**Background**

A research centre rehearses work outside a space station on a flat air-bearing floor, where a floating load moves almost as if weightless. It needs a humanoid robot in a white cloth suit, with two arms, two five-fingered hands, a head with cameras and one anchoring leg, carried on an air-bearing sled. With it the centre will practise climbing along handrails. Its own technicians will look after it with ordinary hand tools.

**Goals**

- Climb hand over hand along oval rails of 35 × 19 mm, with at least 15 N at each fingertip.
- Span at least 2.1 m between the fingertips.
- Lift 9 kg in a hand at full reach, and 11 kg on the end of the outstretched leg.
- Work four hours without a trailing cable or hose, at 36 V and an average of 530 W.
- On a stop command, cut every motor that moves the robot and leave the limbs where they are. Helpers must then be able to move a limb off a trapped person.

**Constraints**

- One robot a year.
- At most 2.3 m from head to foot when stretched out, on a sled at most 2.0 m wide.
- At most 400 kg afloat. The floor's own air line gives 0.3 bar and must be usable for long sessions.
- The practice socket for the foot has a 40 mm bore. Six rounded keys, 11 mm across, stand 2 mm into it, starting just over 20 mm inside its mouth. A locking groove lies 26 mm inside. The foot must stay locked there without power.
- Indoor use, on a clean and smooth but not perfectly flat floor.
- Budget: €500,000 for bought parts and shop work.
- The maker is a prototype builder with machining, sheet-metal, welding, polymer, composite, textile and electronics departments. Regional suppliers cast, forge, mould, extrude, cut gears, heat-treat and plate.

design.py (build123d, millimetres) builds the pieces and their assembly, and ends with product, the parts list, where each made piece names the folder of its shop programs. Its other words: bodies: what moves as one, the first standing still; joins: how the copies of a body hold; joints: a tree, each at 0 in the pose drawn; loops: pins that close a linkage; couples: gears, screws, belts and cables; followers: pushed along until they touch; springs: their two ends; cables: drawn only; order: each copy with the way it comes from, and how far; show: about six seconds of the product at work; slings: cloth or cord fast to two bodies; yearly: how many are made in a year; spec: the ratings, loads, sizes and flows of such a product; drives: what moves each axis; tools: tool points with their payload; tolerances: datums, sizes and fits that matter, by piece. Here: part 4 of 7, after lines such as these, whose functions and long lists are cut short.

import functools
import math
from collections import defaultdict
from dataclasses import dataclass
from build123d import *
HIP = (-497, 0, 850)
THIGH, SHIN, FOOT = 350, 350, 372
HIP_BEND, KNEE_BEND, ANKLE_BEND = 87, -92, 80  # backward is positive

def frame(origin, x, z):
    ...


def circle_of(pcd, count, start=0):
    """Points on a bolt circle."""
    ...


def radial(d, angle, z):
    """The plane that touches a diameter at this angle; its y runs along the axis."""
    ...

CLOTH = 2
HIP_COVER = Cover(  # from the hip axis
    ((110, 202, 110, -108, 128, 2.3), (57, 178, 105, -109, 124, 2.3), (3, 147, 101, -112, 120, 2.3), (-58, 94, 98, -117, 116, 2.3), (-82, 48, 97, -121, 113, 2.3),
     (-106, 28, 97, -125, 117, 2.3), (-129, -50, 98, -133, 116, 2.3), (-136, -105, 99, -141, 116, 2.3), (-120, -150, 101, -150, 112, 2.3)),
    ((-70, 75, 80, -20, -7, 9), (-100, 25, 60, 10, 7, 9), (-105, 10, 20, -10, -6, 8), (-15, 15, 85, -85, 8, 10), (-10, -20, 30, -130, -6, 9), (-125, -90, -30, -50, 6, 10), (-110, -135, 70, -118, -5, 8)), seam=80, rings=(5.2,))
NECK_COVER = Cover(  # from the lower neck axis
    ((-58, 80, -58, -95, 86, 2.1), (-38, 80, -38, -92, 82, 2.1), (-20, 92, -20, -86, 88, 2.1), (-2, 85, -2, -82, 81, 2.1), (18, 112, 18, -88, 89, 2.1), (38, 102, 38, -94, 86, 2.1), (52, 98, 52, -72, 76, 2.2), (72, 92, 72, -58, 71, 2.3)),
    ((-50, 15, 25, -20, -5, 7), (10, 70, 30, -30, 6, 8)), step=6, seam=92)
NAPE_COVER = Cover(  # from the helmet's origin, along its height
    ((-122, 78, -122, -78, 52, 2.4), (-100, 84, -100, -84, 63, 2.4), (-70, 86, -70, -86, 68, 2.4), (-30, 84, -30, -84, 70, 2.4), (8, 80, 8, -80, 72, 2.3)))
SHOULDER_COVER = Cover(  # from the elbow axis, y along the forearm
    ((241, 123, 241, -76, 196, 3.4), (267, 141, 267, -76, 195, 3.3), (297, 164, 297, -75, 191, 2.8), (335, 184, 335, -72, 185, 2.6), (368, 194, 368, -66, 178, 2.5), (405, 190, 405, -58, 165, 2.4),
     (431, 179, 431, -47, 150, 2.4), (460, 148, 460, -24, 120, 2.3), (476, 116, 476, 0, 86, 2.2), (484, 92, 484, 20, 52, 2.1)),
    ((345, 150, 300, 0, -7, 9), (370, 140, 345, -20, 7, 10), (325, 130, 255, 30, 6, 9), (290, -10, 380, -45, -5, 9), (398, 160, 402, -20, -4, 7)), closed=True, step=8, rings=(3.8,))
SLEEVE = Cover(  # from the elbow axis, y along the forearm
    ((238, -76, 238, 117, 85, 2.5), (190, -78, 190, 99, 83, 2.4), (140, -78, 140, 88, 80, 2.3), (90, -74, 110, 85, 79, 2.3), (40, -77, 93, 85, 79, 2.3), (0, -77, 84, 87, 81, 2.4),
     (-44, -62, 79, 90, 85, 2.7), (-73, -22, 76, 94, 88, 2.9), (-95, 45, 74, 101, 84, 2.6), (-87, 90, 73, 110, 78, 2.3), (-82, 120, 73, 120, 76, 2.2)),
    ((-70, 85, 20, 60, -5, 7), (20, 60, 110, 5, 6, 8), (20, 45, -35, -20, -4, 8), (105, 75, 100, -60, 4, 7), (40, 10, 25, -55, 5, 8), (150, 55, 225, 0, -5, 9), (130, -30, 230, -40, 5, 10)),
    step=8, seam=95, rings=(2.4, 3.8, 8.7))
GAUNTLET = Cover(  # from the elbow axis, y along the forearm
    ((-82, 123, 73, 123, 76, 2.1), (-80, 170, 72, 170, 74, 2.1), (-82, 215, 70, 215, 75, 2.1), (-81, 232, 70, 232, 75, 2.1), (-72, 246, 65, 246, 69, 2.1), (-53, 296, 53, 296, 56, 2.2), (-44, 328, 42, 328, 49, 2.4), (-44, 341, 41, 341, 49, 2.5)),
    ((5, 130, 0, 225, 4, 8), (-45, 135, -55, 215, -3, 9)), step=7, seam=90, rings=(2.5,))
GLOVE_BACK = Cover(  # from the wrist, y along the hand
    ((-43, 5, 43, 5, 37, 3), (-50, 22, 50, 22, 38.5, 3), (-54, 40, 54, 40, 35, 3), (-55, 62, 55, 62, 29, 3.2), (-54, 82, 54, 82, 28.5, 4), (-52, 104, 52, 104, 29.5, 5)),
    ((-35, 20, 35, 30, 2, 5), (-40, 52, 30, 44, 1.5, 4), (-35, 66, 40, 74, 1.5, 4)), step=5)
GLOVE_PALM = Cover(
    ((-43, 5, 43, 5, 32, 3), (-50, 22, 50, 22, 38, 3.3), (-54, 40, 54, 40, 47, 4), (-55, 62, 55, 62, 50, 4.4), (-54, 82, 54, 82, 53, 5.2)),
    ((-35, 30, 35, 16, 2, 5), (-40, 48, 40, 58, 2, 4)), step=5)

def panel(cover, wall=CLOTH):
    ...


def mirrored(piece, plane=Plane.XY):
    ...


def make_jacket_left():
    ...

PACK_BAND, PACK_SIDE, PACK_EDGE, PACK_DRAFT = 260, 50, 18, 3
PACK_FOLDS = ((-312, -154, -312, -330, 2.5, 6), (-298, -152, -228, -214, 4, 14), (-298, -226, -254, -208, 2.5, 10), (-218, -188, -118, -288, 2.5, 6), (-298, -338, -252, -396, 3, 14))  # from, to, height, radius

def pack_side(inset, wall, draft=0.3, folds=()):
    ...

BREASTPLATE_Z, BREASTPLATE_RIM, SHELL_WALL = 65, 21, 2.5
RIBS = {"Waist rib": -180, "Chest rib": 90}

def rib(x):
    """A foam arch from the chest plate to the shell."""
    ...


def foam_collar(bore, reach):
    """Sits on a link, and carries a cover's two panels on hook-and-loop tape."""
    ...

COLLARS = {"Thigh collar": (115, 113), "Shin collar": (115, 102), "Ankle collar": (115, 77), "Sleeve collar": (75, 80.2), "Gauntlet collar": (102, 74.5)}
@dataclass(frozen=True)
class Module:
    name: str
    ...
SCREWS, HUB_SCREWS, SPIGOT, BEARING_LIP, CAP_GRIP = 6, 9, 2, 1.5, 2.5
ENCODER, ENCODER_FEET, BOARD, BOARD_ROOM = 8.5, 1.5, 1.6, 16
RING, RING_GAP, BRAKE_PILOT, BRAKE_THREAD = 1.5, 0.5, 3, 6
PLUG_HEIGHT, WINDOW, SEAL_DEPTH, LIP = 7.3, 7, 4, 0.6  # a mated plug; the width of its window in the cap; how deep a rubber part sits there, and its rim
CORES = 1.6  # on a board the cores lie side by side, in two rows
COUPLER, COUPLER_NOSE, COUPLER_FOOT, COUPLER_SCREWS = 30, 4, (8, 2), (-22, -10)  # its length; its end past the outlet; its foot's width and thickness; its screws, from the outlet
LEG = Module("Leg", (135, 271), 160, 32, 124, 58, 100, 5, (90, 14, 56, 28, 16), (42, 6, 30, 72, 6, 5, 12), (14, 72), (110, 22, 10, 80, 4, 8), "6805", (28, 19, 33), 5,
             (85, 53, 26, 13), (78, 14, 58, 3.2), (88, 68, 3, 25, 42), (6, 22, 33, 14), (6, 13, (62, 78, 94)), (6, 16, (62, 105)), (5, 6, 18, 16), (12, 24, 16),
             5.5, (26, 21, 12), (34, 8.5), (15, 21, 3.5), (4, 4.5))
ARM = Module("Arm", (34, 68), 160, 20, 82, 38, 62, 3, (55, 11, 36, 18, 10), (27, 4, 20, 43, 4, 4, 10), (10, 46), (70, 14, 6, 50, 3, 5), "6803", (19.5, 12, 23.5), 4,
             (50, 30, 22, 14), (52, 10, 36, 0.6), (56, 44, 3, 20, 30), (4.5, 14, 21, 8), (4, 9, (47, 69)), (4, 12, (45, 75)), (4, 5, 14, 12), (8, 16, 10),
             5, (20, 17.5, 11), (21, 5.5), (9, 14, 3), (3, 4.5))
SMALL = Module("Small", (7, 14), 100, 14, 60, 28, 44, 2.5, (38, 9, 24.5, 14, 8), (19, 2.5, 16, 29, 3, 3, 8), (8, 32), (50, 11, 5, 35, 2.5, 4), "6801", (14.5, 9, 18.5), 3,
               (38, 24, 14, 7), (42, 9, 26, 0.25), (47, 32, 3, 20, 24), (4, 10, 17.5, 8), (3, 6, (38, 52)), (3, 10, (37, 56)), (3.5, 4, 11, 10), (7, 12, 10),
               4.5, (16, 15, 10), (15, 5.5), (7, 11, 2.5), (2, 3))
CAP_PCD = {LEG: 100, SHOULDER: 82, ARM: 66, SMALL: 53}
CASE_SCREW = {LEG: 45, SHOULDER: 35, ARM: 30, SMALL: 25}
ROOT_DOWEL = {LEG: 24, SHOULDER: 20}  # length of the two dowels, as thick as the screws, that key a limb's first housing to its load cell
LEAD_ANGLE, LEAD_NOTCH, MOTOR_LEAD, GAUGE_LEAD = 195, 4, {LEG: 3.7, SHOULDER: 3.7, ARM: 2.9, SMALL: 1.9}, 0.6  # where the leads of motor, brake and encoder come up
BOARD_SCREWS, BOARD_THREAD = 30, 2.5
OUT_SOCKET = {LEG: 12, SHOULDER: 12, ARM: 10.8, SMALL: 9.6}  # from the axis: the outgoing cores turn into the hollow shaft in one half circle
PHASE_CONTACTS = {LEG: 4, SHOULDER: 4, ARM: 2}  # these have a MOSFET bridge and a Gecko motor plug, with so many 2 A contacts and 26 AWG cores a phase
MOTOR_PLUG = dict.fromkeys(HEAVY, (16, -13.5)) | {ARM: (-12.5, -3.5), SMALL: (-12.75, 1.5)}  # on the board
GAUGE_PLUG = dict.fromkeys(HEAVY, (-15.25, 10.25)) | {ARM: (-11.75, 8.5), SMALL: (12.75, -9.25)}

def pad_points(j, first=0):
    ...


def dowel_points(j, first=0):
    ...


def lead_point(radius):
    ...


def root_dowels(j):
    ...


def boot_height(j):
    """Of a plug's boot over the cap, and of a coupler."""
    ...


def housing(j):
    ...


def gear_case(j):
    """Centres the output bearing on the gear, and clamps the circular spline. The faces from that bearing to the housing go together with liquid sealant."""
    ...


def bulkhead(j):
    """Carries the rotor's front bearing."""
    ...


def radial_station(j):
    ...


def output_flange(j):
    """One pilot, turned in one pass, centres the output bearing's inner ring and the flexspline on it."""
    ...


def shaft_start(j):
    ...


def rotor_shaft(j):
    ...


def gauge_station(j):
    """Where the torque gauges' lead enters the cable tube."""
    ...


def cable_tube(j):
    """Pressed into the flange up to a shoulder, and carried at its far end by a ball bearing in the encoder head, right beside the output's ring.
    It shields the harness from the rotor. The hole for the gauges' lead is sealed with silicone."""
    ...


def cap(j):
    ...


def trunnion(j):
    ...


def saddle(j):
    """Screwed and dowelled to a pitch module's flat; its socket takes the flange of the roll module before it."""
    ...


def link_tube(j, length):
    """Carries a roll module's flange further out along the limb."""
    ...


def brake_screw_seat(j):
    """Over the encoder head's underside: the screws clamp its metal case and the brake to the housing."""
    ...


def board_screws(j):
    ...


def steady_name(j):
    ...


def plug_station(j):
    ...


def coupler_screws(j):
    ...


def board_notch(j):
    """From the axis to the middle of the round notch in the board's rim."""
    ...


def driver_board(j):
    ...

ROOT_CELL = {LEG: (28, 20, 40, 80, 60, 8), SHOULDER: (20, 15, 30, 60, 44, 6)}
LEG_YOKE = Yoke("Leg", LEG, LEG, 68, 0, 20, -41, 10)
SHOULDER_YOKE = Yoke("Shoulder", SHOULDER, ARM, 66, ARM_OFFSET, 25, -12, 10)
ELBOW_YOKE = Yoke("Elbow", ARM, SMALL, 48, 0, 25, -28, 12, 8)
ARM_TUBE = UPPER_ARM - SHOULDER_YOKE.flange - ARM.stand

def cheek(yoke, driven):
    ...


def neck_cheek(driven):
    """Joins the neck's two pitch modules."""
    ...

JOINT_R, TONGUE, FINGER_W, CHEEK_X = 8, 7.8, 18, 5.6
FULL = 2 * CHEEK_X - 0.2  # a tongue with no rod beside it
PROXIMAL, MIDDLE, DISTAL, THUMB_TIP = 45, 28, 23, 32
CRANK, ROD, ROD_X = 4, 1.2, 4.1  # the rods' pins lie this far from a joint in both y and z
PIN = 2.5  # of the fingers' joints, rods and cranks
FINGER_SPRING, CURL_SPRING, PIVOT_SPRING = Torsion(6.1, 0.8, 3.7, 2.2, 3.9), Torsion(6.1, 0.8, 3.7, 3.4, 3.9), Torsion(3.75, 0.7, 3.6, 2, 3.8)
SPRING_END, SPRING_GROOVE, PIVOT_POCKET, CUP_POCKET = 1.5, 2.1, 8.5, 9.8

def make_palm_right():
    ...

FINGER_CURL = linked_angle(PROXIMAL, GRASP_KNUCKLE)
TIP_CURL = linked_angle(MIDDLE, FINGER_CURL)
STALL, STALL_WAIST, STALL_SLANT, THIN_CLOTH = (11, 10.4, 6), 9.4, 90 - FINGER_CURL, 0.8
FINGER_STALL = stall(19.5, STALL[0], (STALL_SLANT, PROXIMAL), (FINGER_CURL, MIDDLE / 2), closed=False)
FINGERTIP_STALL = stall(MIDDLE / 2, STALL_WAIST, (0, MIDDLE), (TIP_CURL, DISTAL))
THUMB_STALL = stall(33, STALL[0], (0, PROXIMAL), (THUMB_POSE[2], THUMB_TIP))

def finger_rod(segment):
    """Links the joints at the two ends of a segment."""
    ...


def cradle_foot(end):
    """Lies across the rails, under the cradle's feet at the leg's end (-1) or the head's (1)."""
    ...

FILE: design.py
def make_shoulder_drive_cheek():
    return cheek(SHOULDER_YOKE, driven=True)


def make_shoulder_idler_cheek():
    return cheek(SHOULDER_YOKE, driven=False)


def make_sleeve_collar():
    return foam_collar(*COLLARS["Sleeve collar"])


def make_arm_trunnion():
    return trunnion(ARM)


def make_arm_saddle():
    return saddle(ARM)


def make_small_housing():
    return housing(SMALL)


def make_small_gear_case():
    return gear_case(SMALL)


def make_small_bulkhead():
    return bulkhead(SMALL)


def make_small_rotor_shaft():
    return rotor_shaft(SMALL)


def make_small_output_flange():
    return output_flange(SMALL)


def make_small_cable_tube():
    return cable_tube(SMALL)


def make_small_driver_board():
    return driver_board(SMALL)


def make_small_cap():
    return cap(SMALL)


def make_elbow_drive_cheek():
    return cheek(ELBOW_YOKE, driven=True)


def make_elbow_idler_cheek():
    return cheek(ELBOW_YOKE, driven=False)


def make_palm_left():
    return mirrored(make_palm_right(), Plane.YZ)


def make_short_finger_rod():
    return finger_rod(MIDDLE)


def make_long_finger_rod():
    return finger_rod(PROXIMAL)


def make_gauntlet_collar():
    return foam_collar(*COLLARS["Gauntlet collar"])


def make_glove_back():
    return panel(GLOVE_BACK)


def make_glove_palm():
    return panel(GLOVE_PALM)


def make_shoulder_cover_left():
    return panel(SHOULDER_COVER)


def make_arm_tube():
    return link_tube(ARM, ARM_TUBE)


def make_gauntlet_left():
    return panel(GAUNTLET)


def make_gauntlet_right():
    return mirrored(panel(GAUNTLET))


def make_sleeve_left():
    return panel(SLEEVE)


def make_sleeve_right():
    return mirrored(panel(SLEEVE))


def make_shoulder_cover_right():
    return mirrored(panel(SHOULDER_COVER))


def make_small_trunnion():
    return trunnion(SMALL)


def make_small_saddle():
    return saddle(SMALL)


def make_neck_drive_cheek():
    return neck_cheek(driven=True)


def make_neck_idler_cheek():
    return neck_cheek(driven=False)


def make_nape_cover():
    return panel(NAPE_COVER)


def make_waist_rib():
    return rib(RIBS["Waist rib"])


def make_chest_rib():
    return rib(RIBS["Chest rib"])


def make_jacket_right():
    return mirrored(make_jacket_left())


def make_backpack_shell_left():
    return pack_side(CLOTH, SHELL_WALL, PACK_DRAFT)


def make_backpack_cover_left():
    return pack_side(0, CLOTH, folds=PACK_FOLDS)


def make_backpack_shell_right():
    return mirrored(pack_side(CLOTH, SHELL_WALL, PACK_DRAFT))


def make_backpack_cover_right():
    return mirrored(make_backpack_cover_left())


def make_hip_cover_left():
    return panel(HIP_COVER)


def make_hip_cover_right():
    return mirrored(panel(HIP_COVER))


def make_neck_cover_left():
    return panel(NECK_COVER)


def make_neck_cover_right():
    return mirrored(panel(NECK_COVER))


def make_finger_stall_left():
    return panel(FINGER_STALL, THIN_CLOTH)


def make_finger_stall_right():
    return mirrored(panel(FINGER_STALL, THIN_CLOTH))


def make_fingertip_stall_left():
    return panel(FINGERTIP_STALL, THIN_CLOTH)


def make_fingertip_stall_right():
    return mirrored(panel(FINGERTIP_STALL, THIN_CLOTH))


def make_thumb_stall_left():
    return panel(THUMB_STALL, THIN_CLOTH)


def make_thumb_stall_right():
    return mirrored(panel(THUMB_STALL, THIN_CLOTH))


def make_cradle_foot_plate():
    return cradle_foot(-1)


def make_cradle_head_plate():
    return cradle_foot(1)


# ================================================================ layout
PLACES, BODIES = defaultdict(list), {"sled": []}
FASTENERS = {}
JOINS, JOINTS, COUPLES, LOOPS, FOLLOWERS, DRIVES, CABLES, TOOLS, SPRINGS, SLINGS = ([] for _ in range(10))
X, Y, Z = Vector(1, 0, 0), Vector(0, 1, 0), Vector(0, 0, 1)
FLIP = Rot(180, 0, 0)


def put(piece, at, body="sled"):
    """Places a copy, and gives its name."""
    PLACES[piece].append(at)
    BODIES.setdefault(body, []).append(name := f"{piece}-{len(PLACES[piece])}")
    return name


def copies(piece, shape):
    return [at * shape for at in PLACES[piece]]


def point(at, *local):
    return (at * Pos(*local)).position


def way(at, direction):
    return point(at, *direction) - at.position


def move(names, direction, travel):
    """A step of the assembly."""
    return {"put": [names] if isinstance(names, str) else list(names), "from": direction, "travel": travel}


def group(name, steps, direction, travel):
    """Steps that are done aside, and the step that brings their result in."""
    return [{"group": name, "steps": steps}, move("@" + name, direction, travel)]


def screws(face, points, m, length, body="sled", kind="Cap screw"):
    """Screws whose heads bear on a face, as a step of the assembly. All go in with thread lock, but the helmet's, which bear on nylon."""
    piece = f"{kind} M{m:g}x{length:g}"
    FASTENERS[piece] = {"bought": f"{'ISO4762' if kind == 'Cap screw' else 'ISO10642'} M{m:g}x{length:g}"}
    return move([put(piece, face * Pos(*p), body) for p in points], way(face, Z), length + 1)


def pressed_pin(d, length, at, body, *holders):
    piece = f"Dowel {d:g}x{length:g}"
    FASTENERS[piece] = {"bought": f"hardened dowel pin {d:g} m6 x {length:g}, ISO 8734", "material": "steel", "finish": "steel", "grams": round(0.0062 * d * d * length, 2)}
    name = put(piece, at, body)
    JOINS.extend([name, holder, "press"] for holder in holders)
    return name


def hinge(name, on, moves, at, axis=Z, limits=None):
    JOINTS.append({"name": name, "type": "hinge", "on": on, "moves": moves, "at": at.position, "axis": way(at, axis), **({"range": list(limits)} if limits else {})})


def cable(d, finish, *route):
    """Each stop of the route: body, frame, point, direction."""
    CABLES.append({"d": d, "finish": finish, "through": [[body, point(at, *p), way(at, Vector(direction).normalized())] for body, at, p, direction in route]})


def ball_bearing(j, at, inner_body, outer_body, shaft=None, seat=None):
    """Sealed on both sides (2RS). Journals are k6 and seats H6, so that the outer ring can slide along its seat; both rings are listed as pressed."""
    rings = [put(f"Bearing {j.bearing} inner ring", at, inner_body), put(f"Bearing {j.bearing} outer ring", at, outer_body)]
    JOINS.extend([[rings[0], shaft, "press"], [rings[1], seat, "press"]])
    return rings


@dataclass
class Mounted:
    """A module in its place."""
    j: Module
    at: Location
    out: Location
    fixed: str
    output: str
    steps: list
    names: dict
    rear: Location  # the frame of board and cap


def module(j, name, at, fixed, output, limits, speed, turn=0, port=0, closed=True, carried=False):
    """A joint module with its joint and drive. turn: of the output; port: of board and cap; closed: it has its own cap screws; carried: the housing is the part that moves."""
    z, spin, out, rear, back_end = j.z, name + " rotor", at * Rot(0, 0, turn), way(at, Z), at * Rot(0, 0, port)

    def part(piece, station, body=fixed, frame_=at):
        return put(f"{j.name} {piece}", frame_ * Pos(0, 0, station), body)

    n = {"housing": part("housing", z["housing"]), "case": part("gear case", z["roller"]), "bulkhead": part("bulkhead", z["bulkhead"]), "stator": part("motor stator", z["stator"]),
         "shaft": part("rotor shaft", shaft_start(j), spin), "rotor": part("motor rotor", z["stator"] + (j.motor[2] - j.motor[3]) / 2, spin),
         "wave": part("wave generator", shaft_start(j), spin), "spline": part("circular spline", z["spline"]), "flex": part("flexspline", z["gear"], output, out),
         "outer": part("output bearing outer ring", z["roller"]), "inner": part("output bearing inner ring", z["roller"], output, out),
         "flange": part("output flange", 0, output, out), "tube": part("cable tube", 0, output, out), "seal": put(f"V-ring {j.flange[4]}", out * Pos(0, 0, shaft_start(j)), output),
         "brake": part("brake magnet", z["brake"], fixed, back_end), "disc": part("brake disc", z["brake"] + 0.5, spin), "encoder": part("encoder head", z["encoder"], fixed, back_end),
         "motor ring": part("motor encoder ring", z["encoder"] + RING_GAP, spin), "output ring": part("output encoder ring", z["encoder"] + 2 * RING_GAP + RING, output, out),
         "board": part("driver board", z["board"], fixed, back_end), "grip": put(f"Board grommet {j.plug[2]}", back_end * frame((0, 0, z["board"] + BOARD), (*GAUGE_PLUG[j], 0), Z), fixed),
         "cap": part("cap", z["cap"], fixed, back_end)}
    front = ball_bearing(j, at * Pos(0, 0, z["front"]), spin, fixed, n["shaft"], n["bulkhead"])
    back = ball_bearing(j, at * Pos(0, 0, z["rear"]), spin, fixed, n["shaft"], n["housing"])
    steady = [put(f"{steady_name(j)} {side} ring", at * Pos(0, 0, z["encoder"] + 3 * RING_GAP + 2 * RING), body) for side, body in (("inner", output), ("outer", fixed))]
    JOINS.extend([[n["stator"], n["housing"], "glue"], [n["rotor"], n["shaft"], "glue"], [steady[1], n["encoder"], "press"], [n["grip"], n["board"], "press"],
                  *[[piece, n["tube"], "press"] for piece in (n["flange"], n["seal"], n["output ring"], steady[0])], *[[n[key], n["shaft"], "press"] for key in ("wave", "disc", "motor ring")]])
    far = z["end"]
    steps = [move(n["housing"], rear, far), move(back, -rear, far), move(n["stator"], -rear, far),
             *group(spin, [move(n["shaft"], rear, far), move(n["rotor"], rear, far), move(front, -rear, far)], -rear, far),
             *[move(n[key], -rear, far) for key in ("bulkhead", "wave", "spline", "case")],
             *group(name + " output", [move(n["flange"], rear, far), move(n["tube"], rear, far), move([n["inner"], n["outer"]], rear, far), move(n["flex"], rear, far),
                                       screws(out * Pos(0, 0, z["gear"] + j.gear[4]), circle_of(j.flange_screws[0], HUB_SCREWS), *j.flange_screws[1:3], output), move(n["seal"], rear, far)], -rear, far),
             screws(at * Pos(0, 0, z["roller"] + j.m) * FLIP, circle_of(j.pcd, SCREWS), j.m, CASE_SCREW[j], fixed),
             *[move(piece, rear, far) for piece in (n["disc"], n["brake"], n["motor ring"], n["output ring"], steady, n["encoder"])],
             screws(at * Pos(0, 0, z["encoder"] + brake_screw_seat(j)), circle_of(j.rear[1], 3), *j.rear[2:4], fixed), move(n["board"], rear, far),
             screws(at * Pos(0, 0, z["board"] + BOARD), board_screws(j), BOARD_THREAD, 6, fixed), move(n["grip"], rear, 20), move(n["cap"], rear, 20)]
    if closed:
        steps.append(screws(at * Pos(0, 0, z["cap"] + CAP_GRIP), circle_of(CAP_PCD[j], SCREWS), j.m, j.cap[3], fixed))
    hinge(name, *((output, fixed) if carried else (fixed, output)), at, Z, limits)
    hinge(spin, fixed, spin, at)
    COUPLES.append({"follows": spin, "drive": name, "ratio": j.ratio if carried else -j.ratio, "between": [n["wave"], n["flex"]], "unit": True})
    DRIVES.append({"joint": name, "by": [n["stator"], n["rotor"]], "rated": j.torque[0], "peak": j.torque[1], "speed": speed, "brake": True})
    mounted = Mounted(j, at, out, fixed, output, steps, n, back_end)
    inner_leads(mounted)
    return mounted


def inner_leads(mounted):
    """One bundle from the motor, joined on the way by the leads of brake and encoder; and the torque gauges' lead, which twists inside the cable tube."""
    j, fixed, output, rear, out = mounted.j, mounted.fixed, mounted.output, mounted.rear, mounted.out
    z = j.z
    board, notch, plug = z["board"] + BOARD, Vector(lead_point(board_notch(j))), Vector(MOTOR_PLUG[j])
    along, bend, mated = (plug - notch).normalized(), OUT_SOCKET[j] / 2, Z * plug_station(j)
    rising = [(fixed, rear, (*lead_point(j.leads[0] + 1), z["rear"] - 1), Z), (fixed, rear, (*lead_point(j.leads[0] + 1), z["brake"]), Z), (fixed, rear, notch + Z * board, Z)]
    if j in PHASE_CONTACTS:  # the motor's cores cross the board side by side, under the cap
        cable(MOTOR_LEAD[j], "red plastic", *rising)
        cable(CORES, "red plastic", rising[-1], (fixed, rear, notch + mated, Z), (fixed, rear, notch + mated + (Z + along) * bend, along),
              (fixed, rear, plug + mated + (Z - along) * bend, along), (fixed, rear, plug + mated, -Z))
    else:
        cable(MOTOR_LEAD[j], "red plastic", *rising, (fixed, rear, plug + Z * (board + 2), along * 0.4 - Z))
    hub, wall, plug, hole = j.flange[2] / 2, j.flange[4] / 2 - 1 - GAUGE_LEAD, Vector(GAUGE_PLUG[j]), gauge_station(j)
    cable(GAUGE_LEAD, "grey plastic", (output, out, (-hub - 4, 0, z["gear"] + 2), (1, 0, 1.2)), (output, out, (1 - hub, 0, hole), X), (output, out, (0.3 - j.flange[4] / 2, 0, hole), X),
          (output, out, (1 - wall, 0, hole + 2.4), Z), (output, out, (-wall, 0, hole + 10), Z), (fixed, rear, plug.normalized() * min(wall, 5) + Z * board, Z), (fixed, rear, plug + Z * (board + 2), -Z))


def lead_out(mounted, socket=0):
    """The cores from the board's second socket, or from another, to the axis. Gives the stops from which the harness runs into the hollow shaft.
    It is gripped there, and next beyond the output flange: between the two its loose cores, laid slack, take the joint's twist."""
    j, body, at = mounted.j, mounted.fixed, mounted.rear
    bend, start, socket = OUT_SOCKET[j] / 2, plug_station(j), socket or OUT_SOCKET[j]
    end = (body, at, (0, 0, start), -Z)
    cable(CORES, "black rubber", (body, at, (0, socket, start), Z), *[(body, at, (0, y, start + bend), -Y) for y in sorted({socket - bend, bend}, reverse=True)], end)
    return [end, (body, at, (0, 0, j.z["board"]), -Z)]


def in_window(mounted, piece):
    """A rubber part that is pushed into the cap's window, as a step of the assembly."""
    j = mounted.j
    name = put(piece, mounted.rear * Pos(0, j.cap[2], j.z["end"]), mounted.fixed)
    JOINS.append([name, mounted.names["cap"], "press"])
    return move(name, way(mounted.at, Z), 25)


def boot_mouth(j):
    """Where a harness enters the boot of its plug, which sits on the board's first socket."""
    return Vector(0, j.cap[2] + WINDOW / 2 + 2 * LIP, j.z["end"] + boot_height(j) / 2)


def lead_in_on_axis(mounted):
    """The first module of a limb takes its harness through the middle of the cap, and is plugged before that goes on; the cores go round to the first socket. Gives the stop at which the braid ends."""
    j, body, at = mounted.j, mounted.fixed, mounted.rear
    bend, start = OUT_SOCKET[j] / 2, plug_station(j)
    end = (body, at, (0, 0, start + 2 * bend), -Z)
    cable(CORES, "black rubber", end, (body, at, (bend, 0, start + bend), X), (body, at, (bend + j.cap[2] / 2, j.cap[2] / 2, start + bend), Y), (body, at, (bend, j.cap[2], start + bend), -X),
          (body, at, (0, j.cap[2], start), -Z))
    return end


def rooted(j, name, at, output, limits, speed, turn=0):
    """The first module of a limb, with the load cell that carries it."""
    first = module(j, name, at, "sled", output, limits, speed, turn, closed=False)
    thick, grip, length = ROOT_CELL[j][:3]
    first.names["cell"] = put(f"{j.name} load cell", at * Pos(0, 0, j.z["end"]))
    pins = [pressed_pin(j.m, ROOT_DOWEL[j], at * Pos(*p, j.z["cap"] - ROOT_DOWEL[j] / 3), "sled", first.names["housing"]) for p in root_dowels(j)]
    first.steps += [move(pins, way(at, Z), ROOT_DOWEL[j]), move(first.names["cell"], way(at, Z), 20), screws(at * Pos(0, 0, j.z["end"] + grip), circle_of(CAP_PCD[j], SCREWS), j.m, length)]
    return first


def pad_dowels(mounted, *sides):
    """Pressed into a module's flats, they carry the torque that friction doesn't."""
    j = mounted.j
    for side in sides:
        flat = mounted.at * radial(2 * j.flat, side, 0).location
        pins = [pressed_pin(*j.dowels[:2], flat * Pos(*p, j.saddle[1] - j.dowels[1]), mounted.fixed, mounted.names["housing"]) for p in dowel_points(j)]
        mounted.steps.append(move(pins, way(flat, Z), j.dowels[1]))


def socket_screws(j, shoulder, body):
    """Six countersunk screws round a socket whose shoulder is at this frame."""
    return [screws(shoulder * radial(j.flange[0] + 2 * j.saddle[0], 60 * k, radial_station(j)).location, [(0, 0)], *j.flange_screws[5:7], body, "Countersunk screw") for k in range(SCREWS)]


def pitch_frame(j, limb):
    """Of a pitch module on the axis z of a limb's frame, with its cap's port toward the limb's root."""
    return limb * Pos(0, 0, -j.centre) * Rot(0, 0, 90)


def with_trunnion(pitch):
    pitch.names["trunnion"] = put(f"{pitch.j.name} trunnion", pitch.at * Pos(0, 0, pitch.j.z["end"]), pitch.fixed)
    JOINS.append([pitch.names["trunnion"], pitch.names["cap"], "press"])
    pitch.steps.append(move(pitch.names["trunnion"], way(pitch.at, Z), 20))
    return pitch


def pitch_joint(j, name, limb, before, output, bend, limits, speed):
    """A pitch module on its saddle, fitted to the roll module before it. limb: x along that roll axis, z on the pitch axis."""
    body = before.output
    pitch = with_trunnion(module(j, name, pitch_frame(j, limb), body, output, limits, speed, turn=bend))
    seat = limb * Plane((-j.flat, 0, 0), x_dir=-Y, z_dir=-X).location
    pad_dowels(pitch, 90)
    pitch.steps += [move(put(f"{j.name} saddle", seat, body), way(seat, Z), 20), screws(seat * Pos(0, 0, j.saddle[1]), pad_points(j, j.centre), j.pad[0], j.saddle[3], body)]
    pitch.steps = [*group(name + " module", pitch.steps, way(limb, X), 30), *socket_screws(j, seat * Pos(0, 0, j.stand - j.flat), body), in_window(pitch, f"{j.name} plug boot")]
    # The harness lies on the saddle's floor, and rises from it to pass round the cap's rim.
    bend, aside, mouth = 3 * j.harness, 0.7, boot_mouth(j) + Z * 0.5
    low = Vector(0, j.flat + j.saddle[1] + j.harness / 2 + 0.4, j.centre + bend - aside)
    high = Vector(0, j.outside / 2 - j.m - 3.4 + bend, mouth.Z - bend)
    _, rise, run = high - low
    cable(j.harness, "black rubber", *lead_out(before), (body, pitch.at, low + Vector(0, bend, -bend), -Y), (body, pitch.at, low, Z), (body, pitch.at, (low + high) / 2, (0, 2 * rise * run, run ** 2 - rise ** 2)),
          (body, pitch.at, high, Z), (body, pitch.at, high + Vector(0, -bend, bend), -Y), (body, pitch.at, mouth, -Y))
    return pitch


def idler(pitch, cheek_name):
    return ball_bearing(pitch.j, pitch.at * Pos(0, 0, pitch.j.z["end"] + 1), pitch.fixed, pitch.output, pitch.names["trunnion"], cheek_name)


def over_cheek(pitch, d, cheek_face, toward):
    """The stops of a harness from a pitch module's board through its shaft, until it lies along the drive cheek. cheek_face: on the pitch axis, z inward."""
    bend = 3 * d
    return [*lead_out(pitch), (pitch.output, cheek_face, (0, 0, bend - d), -Z), (pitch.output, cheek_face, toward * bend - Z * d, toward)]


def fit_coupler(j, at, body):
    """Gives the steps that screw a coupler on, and the stop at which the lead enters its socket."""
    steps = [move(put(f"Coupler {j.plug[0]}-way", at, body), way(at, Z), 20), screws(at * Pos(0, 0, COUPLER_FOOT[1]), coupler_screws(j), 3, 8, body)]
    return steps, (body, at, (COUPLER_NOSE - COUPLER, 0, boot_height(j) / 2), X)


def flange_screws(pitch, limb):
    j = pitch.j
    face = limb * Pos(0, 0, -j.centre - j.cheek[0] + j.flange_screws[4]) * FLIP
    return screws(face, circle_of(j.flange_screws[3], SCREWS), j.flange_screws[4], j.cheek[2], pitch.output)


def roll_joint(yoke, name, limb, pitch, output, speed, turn=0):
    """The yoke on a pitch module, and the roll module between its cheeks. limb: x along the new link."""
    j, body, across = yoke.pitch, pitch.output, way(limb, Z)
    roll = module(yoke.roll, name, limb * frame((yoke.flange, yoke.offset, 0), -Y, -X), body, output, ROLL_RANGE, speed, turn, port=-120)
    blank = put(f"Blanking plug {yoke.roll.cap[1]}", roll.at * Pos(0, 0, yoke.roll.z["end"]), body)
    JOINS.append([blank, roll.names["cap"], "press"])
    roll.steps += [move(blank, way(roll.at, Z), 10), in_window(roll, f"{yoke.roll.name} plug boot")]  # its lead is plugged on the bench, and is joined to the limb's at the coupler
    pad_dowels(roll, 90, -90)
    faces = [limb * Pos(0, 0, -j.centre - j.cheek[0]), limb * Pos(0, 0, j.centre + j.cheek[0]) * FLIP]
    cheeks = [put(f"{yoke.name} {kind} cheek", at, body) for kind, at in zip(("drive", "idler"), faces)]
    fixings = [screws(at * Pos(0, side * yoke.offset, yoke.pad - yoke.grip) * FLIP, [(yoke.flange - row, u) for u, row in pad_points(yoke.roll)], yoke.roll.pad[0], yoke.screw, body)
               for at, side in zip(faces, (1, -1))]
    d, outlet = yoke.roll.harness, faces[0] * yoke.coupler
    coupling, socket = fit_coupler(yoke.roll, outlet, body)
    roll.steps = [move(cheeks[0], -across, 30), flange_screws(pitch, limb), *group(name + " module", roll.steps, across, 150), fixings[0],
                  *group(name + " idler", [move(cheeks[1], across, 20), move(idler(pitch, cheeks[1]), -across, 40)], across, 40), fixings[1], *coupling]
    cable(d, "black rubber", *over_cheek(pitch, d, faces[0], yoke.coupler.position.normalized()), socket)
    window = limb.inverse() * roll.rear
    mouth, outward = point(window, *boot_mouth(yoke.roll)), way(window, Y)
    corner, leg = mouth + outward * ((yoke.lead - mouth.Y) / outward.Y), 3 * d * math.tan(math.radians(outward.get_angle(-Z) / 2))
    straight = [(body, limb, corner - outward * leg, -outward)] * ((corner - mouth).length > leg + d)
    cable(d, "black rubber", (body, outlet, (0, 0, 0), -Z), (body, limb, corner - Z * leg, Z), *straight, (body, limb, mouth, -outward))
    return roll


def extension(roll, piece, length):
    """A link tube on a roll module's flange."""
    return [move(put(piece, roll.out * Pos(0, 0, -length), roll.output), way(roll.at, -Z), 30), *socket_screws(roll.j, roll.out, roll.output)]


ROLL_RANGE = (-150, 150)
LEG_PITCH, LEG_SPEED, ARM_SPEED, NECK_SPEED = 100, 10, 25, 60
SIDE_VIEW = frame((0, 0, 0), X, -Y)  # x toward the head, y up, z toward the robot's left

# ---------------------------------------------------------------- leg
AT_HIP = Pos(HIP) * SIDE_VIEW * Rot(0, 0, 180)
AT_THIGH = AT_HIP * Rot(0, 0, HIP_BEND)
AT_KNEE = AT_THIGH * Pos(THIGH, 0, 0)
AT_SHIN = AT_KNEE * Rot(0, 0, KNEE_BEND)
AT_ANKLE = AT_SHIN * Pos(SHIN, 0, 0)
AT_FOOT = AT_ANKLE * Rot(0, 0, ANKLE_BEND)


def leg_range(bend):
    return -LEG_PITCH - bend, LEG_PITCH - bend


hip_roll = rooted(LEG, "hip roll", AT_HIP * frame((-LEG.stand, 0, 0), -Y, -X), "hip", ROLL_RANGE, LEG_SPEED)
hip_pitch = pitch_joint(LEG, "hip pitch", AT_HIP, hip_roll, "thigh", HIP_BEND, leg_range(HIP_BEND), LEG_SPEED)
thigh_roll = roll_joint(LEG_YOKE, "thigh roll", AT_THIGH, hip_pitch, "knee", LEG_SPEED)
knee_pitch = pitch_joint(LEG, "knee pitch", AT_KNEE, thigh_roll, "shin", KNEE_BEND, leg_range(KNEE_BEND), LEG_SPEED)
shin_roll = roll_joint(LEG_YOKE, "shin roll", AT_SHIN, knee_pitch, "ankle", LEG_SPEED)
ankle_pitch = pitch_joint(LEG, "ankle pitch", AT_ANKLE, shin_roll, "heel", ANKLE_BEND, leg_range(ANKLE_BEND), LEG_SPEED)
foot_roll = roll_joint(LEG_YOKE, "foot roll", AT_FOOT, ankle_pitch, "foot", LEG_SPEED)

# ---------------------------------------------------------------- hands
FINGER_SPEED, FINGER_RANGE, FINGER_YAW, THUMB_YAW, THUMB_PITCH, THUMB_BEND, CUP_RANGE = 150, 90, 20, (15, 85), 110, 80, 20
WRIST_PITCH, WRIST_YAW = 70, 30
TENDON_LASTING = 125  # the newtons that a motor keeps up at a tendon's far end, while the screw holds more by itself
YAW_TORQUE = (1.21, 2.1)
ON_PIN = Rot(0, 90, 0)  # turns z onto a finger's pin axis


def pivot(at, body, holder, piece="Pivot pin"):
    name = put(piece, at, body)
    JOINS.append([name, holder, "press"])
    return move(name, way(at, Z), 14)


def first_segment(at, body):
    """Two half shells on two pins: the names of the shells, and of the pins."""
    shells = [put("Finger half shell", at, body), put("Finger half shell", at * Pos(0, 0, PROXIMAL) * Rot(0, 180, 0), body)]
    return shells, [pressed_pin(PIN, FINGER_W, at * Pos(-FINGER_W / 2, 0, z) * ON_PIN, body, *shells) for z in (0, PROXIMAL)]

def spring(piece, kind, seat, host, other):
    """A return spring. seat: on its pocket's floor, x toward the hole there."""
    name = put(piece, seat, host)
    SPRINGS.append({"copy": name, "from": [host, point(seat, kind.radius, 0, -SPRING_END)], "to": [other, point(seat, -kind.radius, 0, kind.length + kind.reach)]})
    return move(name, way(seat, Z), 10)


def joint_spring(at, x, toward, host, other, piece="Finger spring", kind=FINGER_SPRING):
    """The spring in a tongue whose side is at x. at: on the joint, turned with the first segment; toward: of its own end, along that segment."""
    return spring(piece, kind, at * frame((x - kind.pocket, 0, 0), toward * Z, X), host, other)


def nipple(at, body, holder):
    """A tendon's end, pressed into its hole from the side that z points away from."""
    name = put("Tendon nipple", at, body)
    JOINS.append([name, holder, "press"])
    return move(name, way(at, -Z), 6)


def knuckle_tendon(at_first, body, shell):
    """The steps that fix a tendon to a knuckle's drum."""
    guard = put("Tendon guard", at_first * Pos(FINGER_W / 2, 0, 0) * ON_PIN, body)
    JOINS.append([guard, shell, "glue"])
    return [nipple(at_first * Pos(FINGER_W / 2, CRANK, CRANK) * Rot(0, -90, 0), body, shell), move(guard, way(at_first, X), 5)]


def crank_pin(at, body, holder):
    """Beside a tongue, for a rod or for the spliced eye of a tendon."""
    return pressed_pin(PIN, 5, at * Pos(0.1 - CHEEK_X, -CRANK, CRANK) * ON_PIN, body, holder)


def rod(piece, name, x, start, end, on, to):
    """A connecting rod between the cranks of two frames."""
    a, b = point(start, x, CRANK, CRANK), point(end, x, -CRANK, CRANK)
    at = frame(a, b - a, way(start, X))
    hinge(name, on, name, at)
    LOOPS.append({"between": [name, to], "at": b, "axis": way(start, X)})
    return put(piece, at, name)


def finger(name, knuckle, base, base_piece, pitch, grasping=False):
    """Three segments on a knuckle; in a grasping finger a rod bends the middle joint too. Gives the steps of its assembly."""
    first, second, third = (f"{name} {segment}" for segment in ("proximal", "middle", "tip"))
    at_first = knuckle * Rot(pitch, 0, 0)
    at_second = at_first * Pos(0, 0, PROXIMAL) * Rot(FINGER_CURL, 0, 0)
    at_third = at_second * Pos(0, 0, MIDDLE) * Rot(TIP_CURL, 0, 0)
    hinge(name + " pitch", base, first, at_first, X, (-pitch, FINGER_RANGE - pitch))
    hinge(name + " curl", first, second, at_second, X, None if grasping else (-FINGER_CURL, FINGER_RANGE - FINGER_CURL))
    hinge(name + " tip", second, third, at_third, X)
    shells, pins = first_segment(at_first, first)
    middle, tip, side = put("Middle segment", at_second, second), put("Fingertip", at_third, third), way(knuckle, X)
    outer = FINGER_W / 2 - 5
    steps = [move(middle, side, 20), joint_spring(at_first, FULL / 2, -1, base, first, "Grasp spring" if grasping else "Finger spring"),
             joint_spring(at_first * Pos(0, 0, PROXIMAL), TONGUE / 2, 1, second, first, "Curl spring", CURL_SPRING), move(crank_pin(at_second, second, middle), -side, 8)]
    if grasping:
        steps += [move(crank_pin(knuckle * Pos(0, 2 * CRANK, 0), base, base_piece), -side, 8), move(rod("Long finger rod", name + " long rod", -ROD_X - ROD, knuckle, at_second, base, second), -side, 8)]
    link = rod("Short finger rod", name + " short rod", ROD_X, at_first * Pos(0, 0, PROXIMAL), at_third, first, third)
    cranks = [pressed_pin(PIN, 5, at_first * Pos(outer, CRANK, PROXIMAL + CRANK) * ON_PIN, first, shells[0]), pressed_pin(PIN, 5, at_third * Pos(outer, -CRANK, CRANK) * ON_PIN, third, tip)]
    steps += [move(pins, side, 20), move(shells[1], -side, 12), move(link, side, 8), move(shells[0], side, 12), move(tip, way(at_third, Z), 20),
              move([pressed_pin(PIN, FINGER_W, at_third * Pos(-FINGER_W / 2, 0, 0) * ON_PIN, third, tip), *cranks], side, 20), *knuckle_tendon(at_first, first, shells[0])]
    return steps


def finger_stalls(name, at_first):
    return [("Finger stall", at_first * Rot(-STALL_SLANT, 0, 0), name + " proximal", name + " middle"),
            ("Fingertip stall", at_first * Pos(0, 0, PROXIMAL) * Rot(FINGER_CURL, 0, 0), name + " middle", name + " tip")]
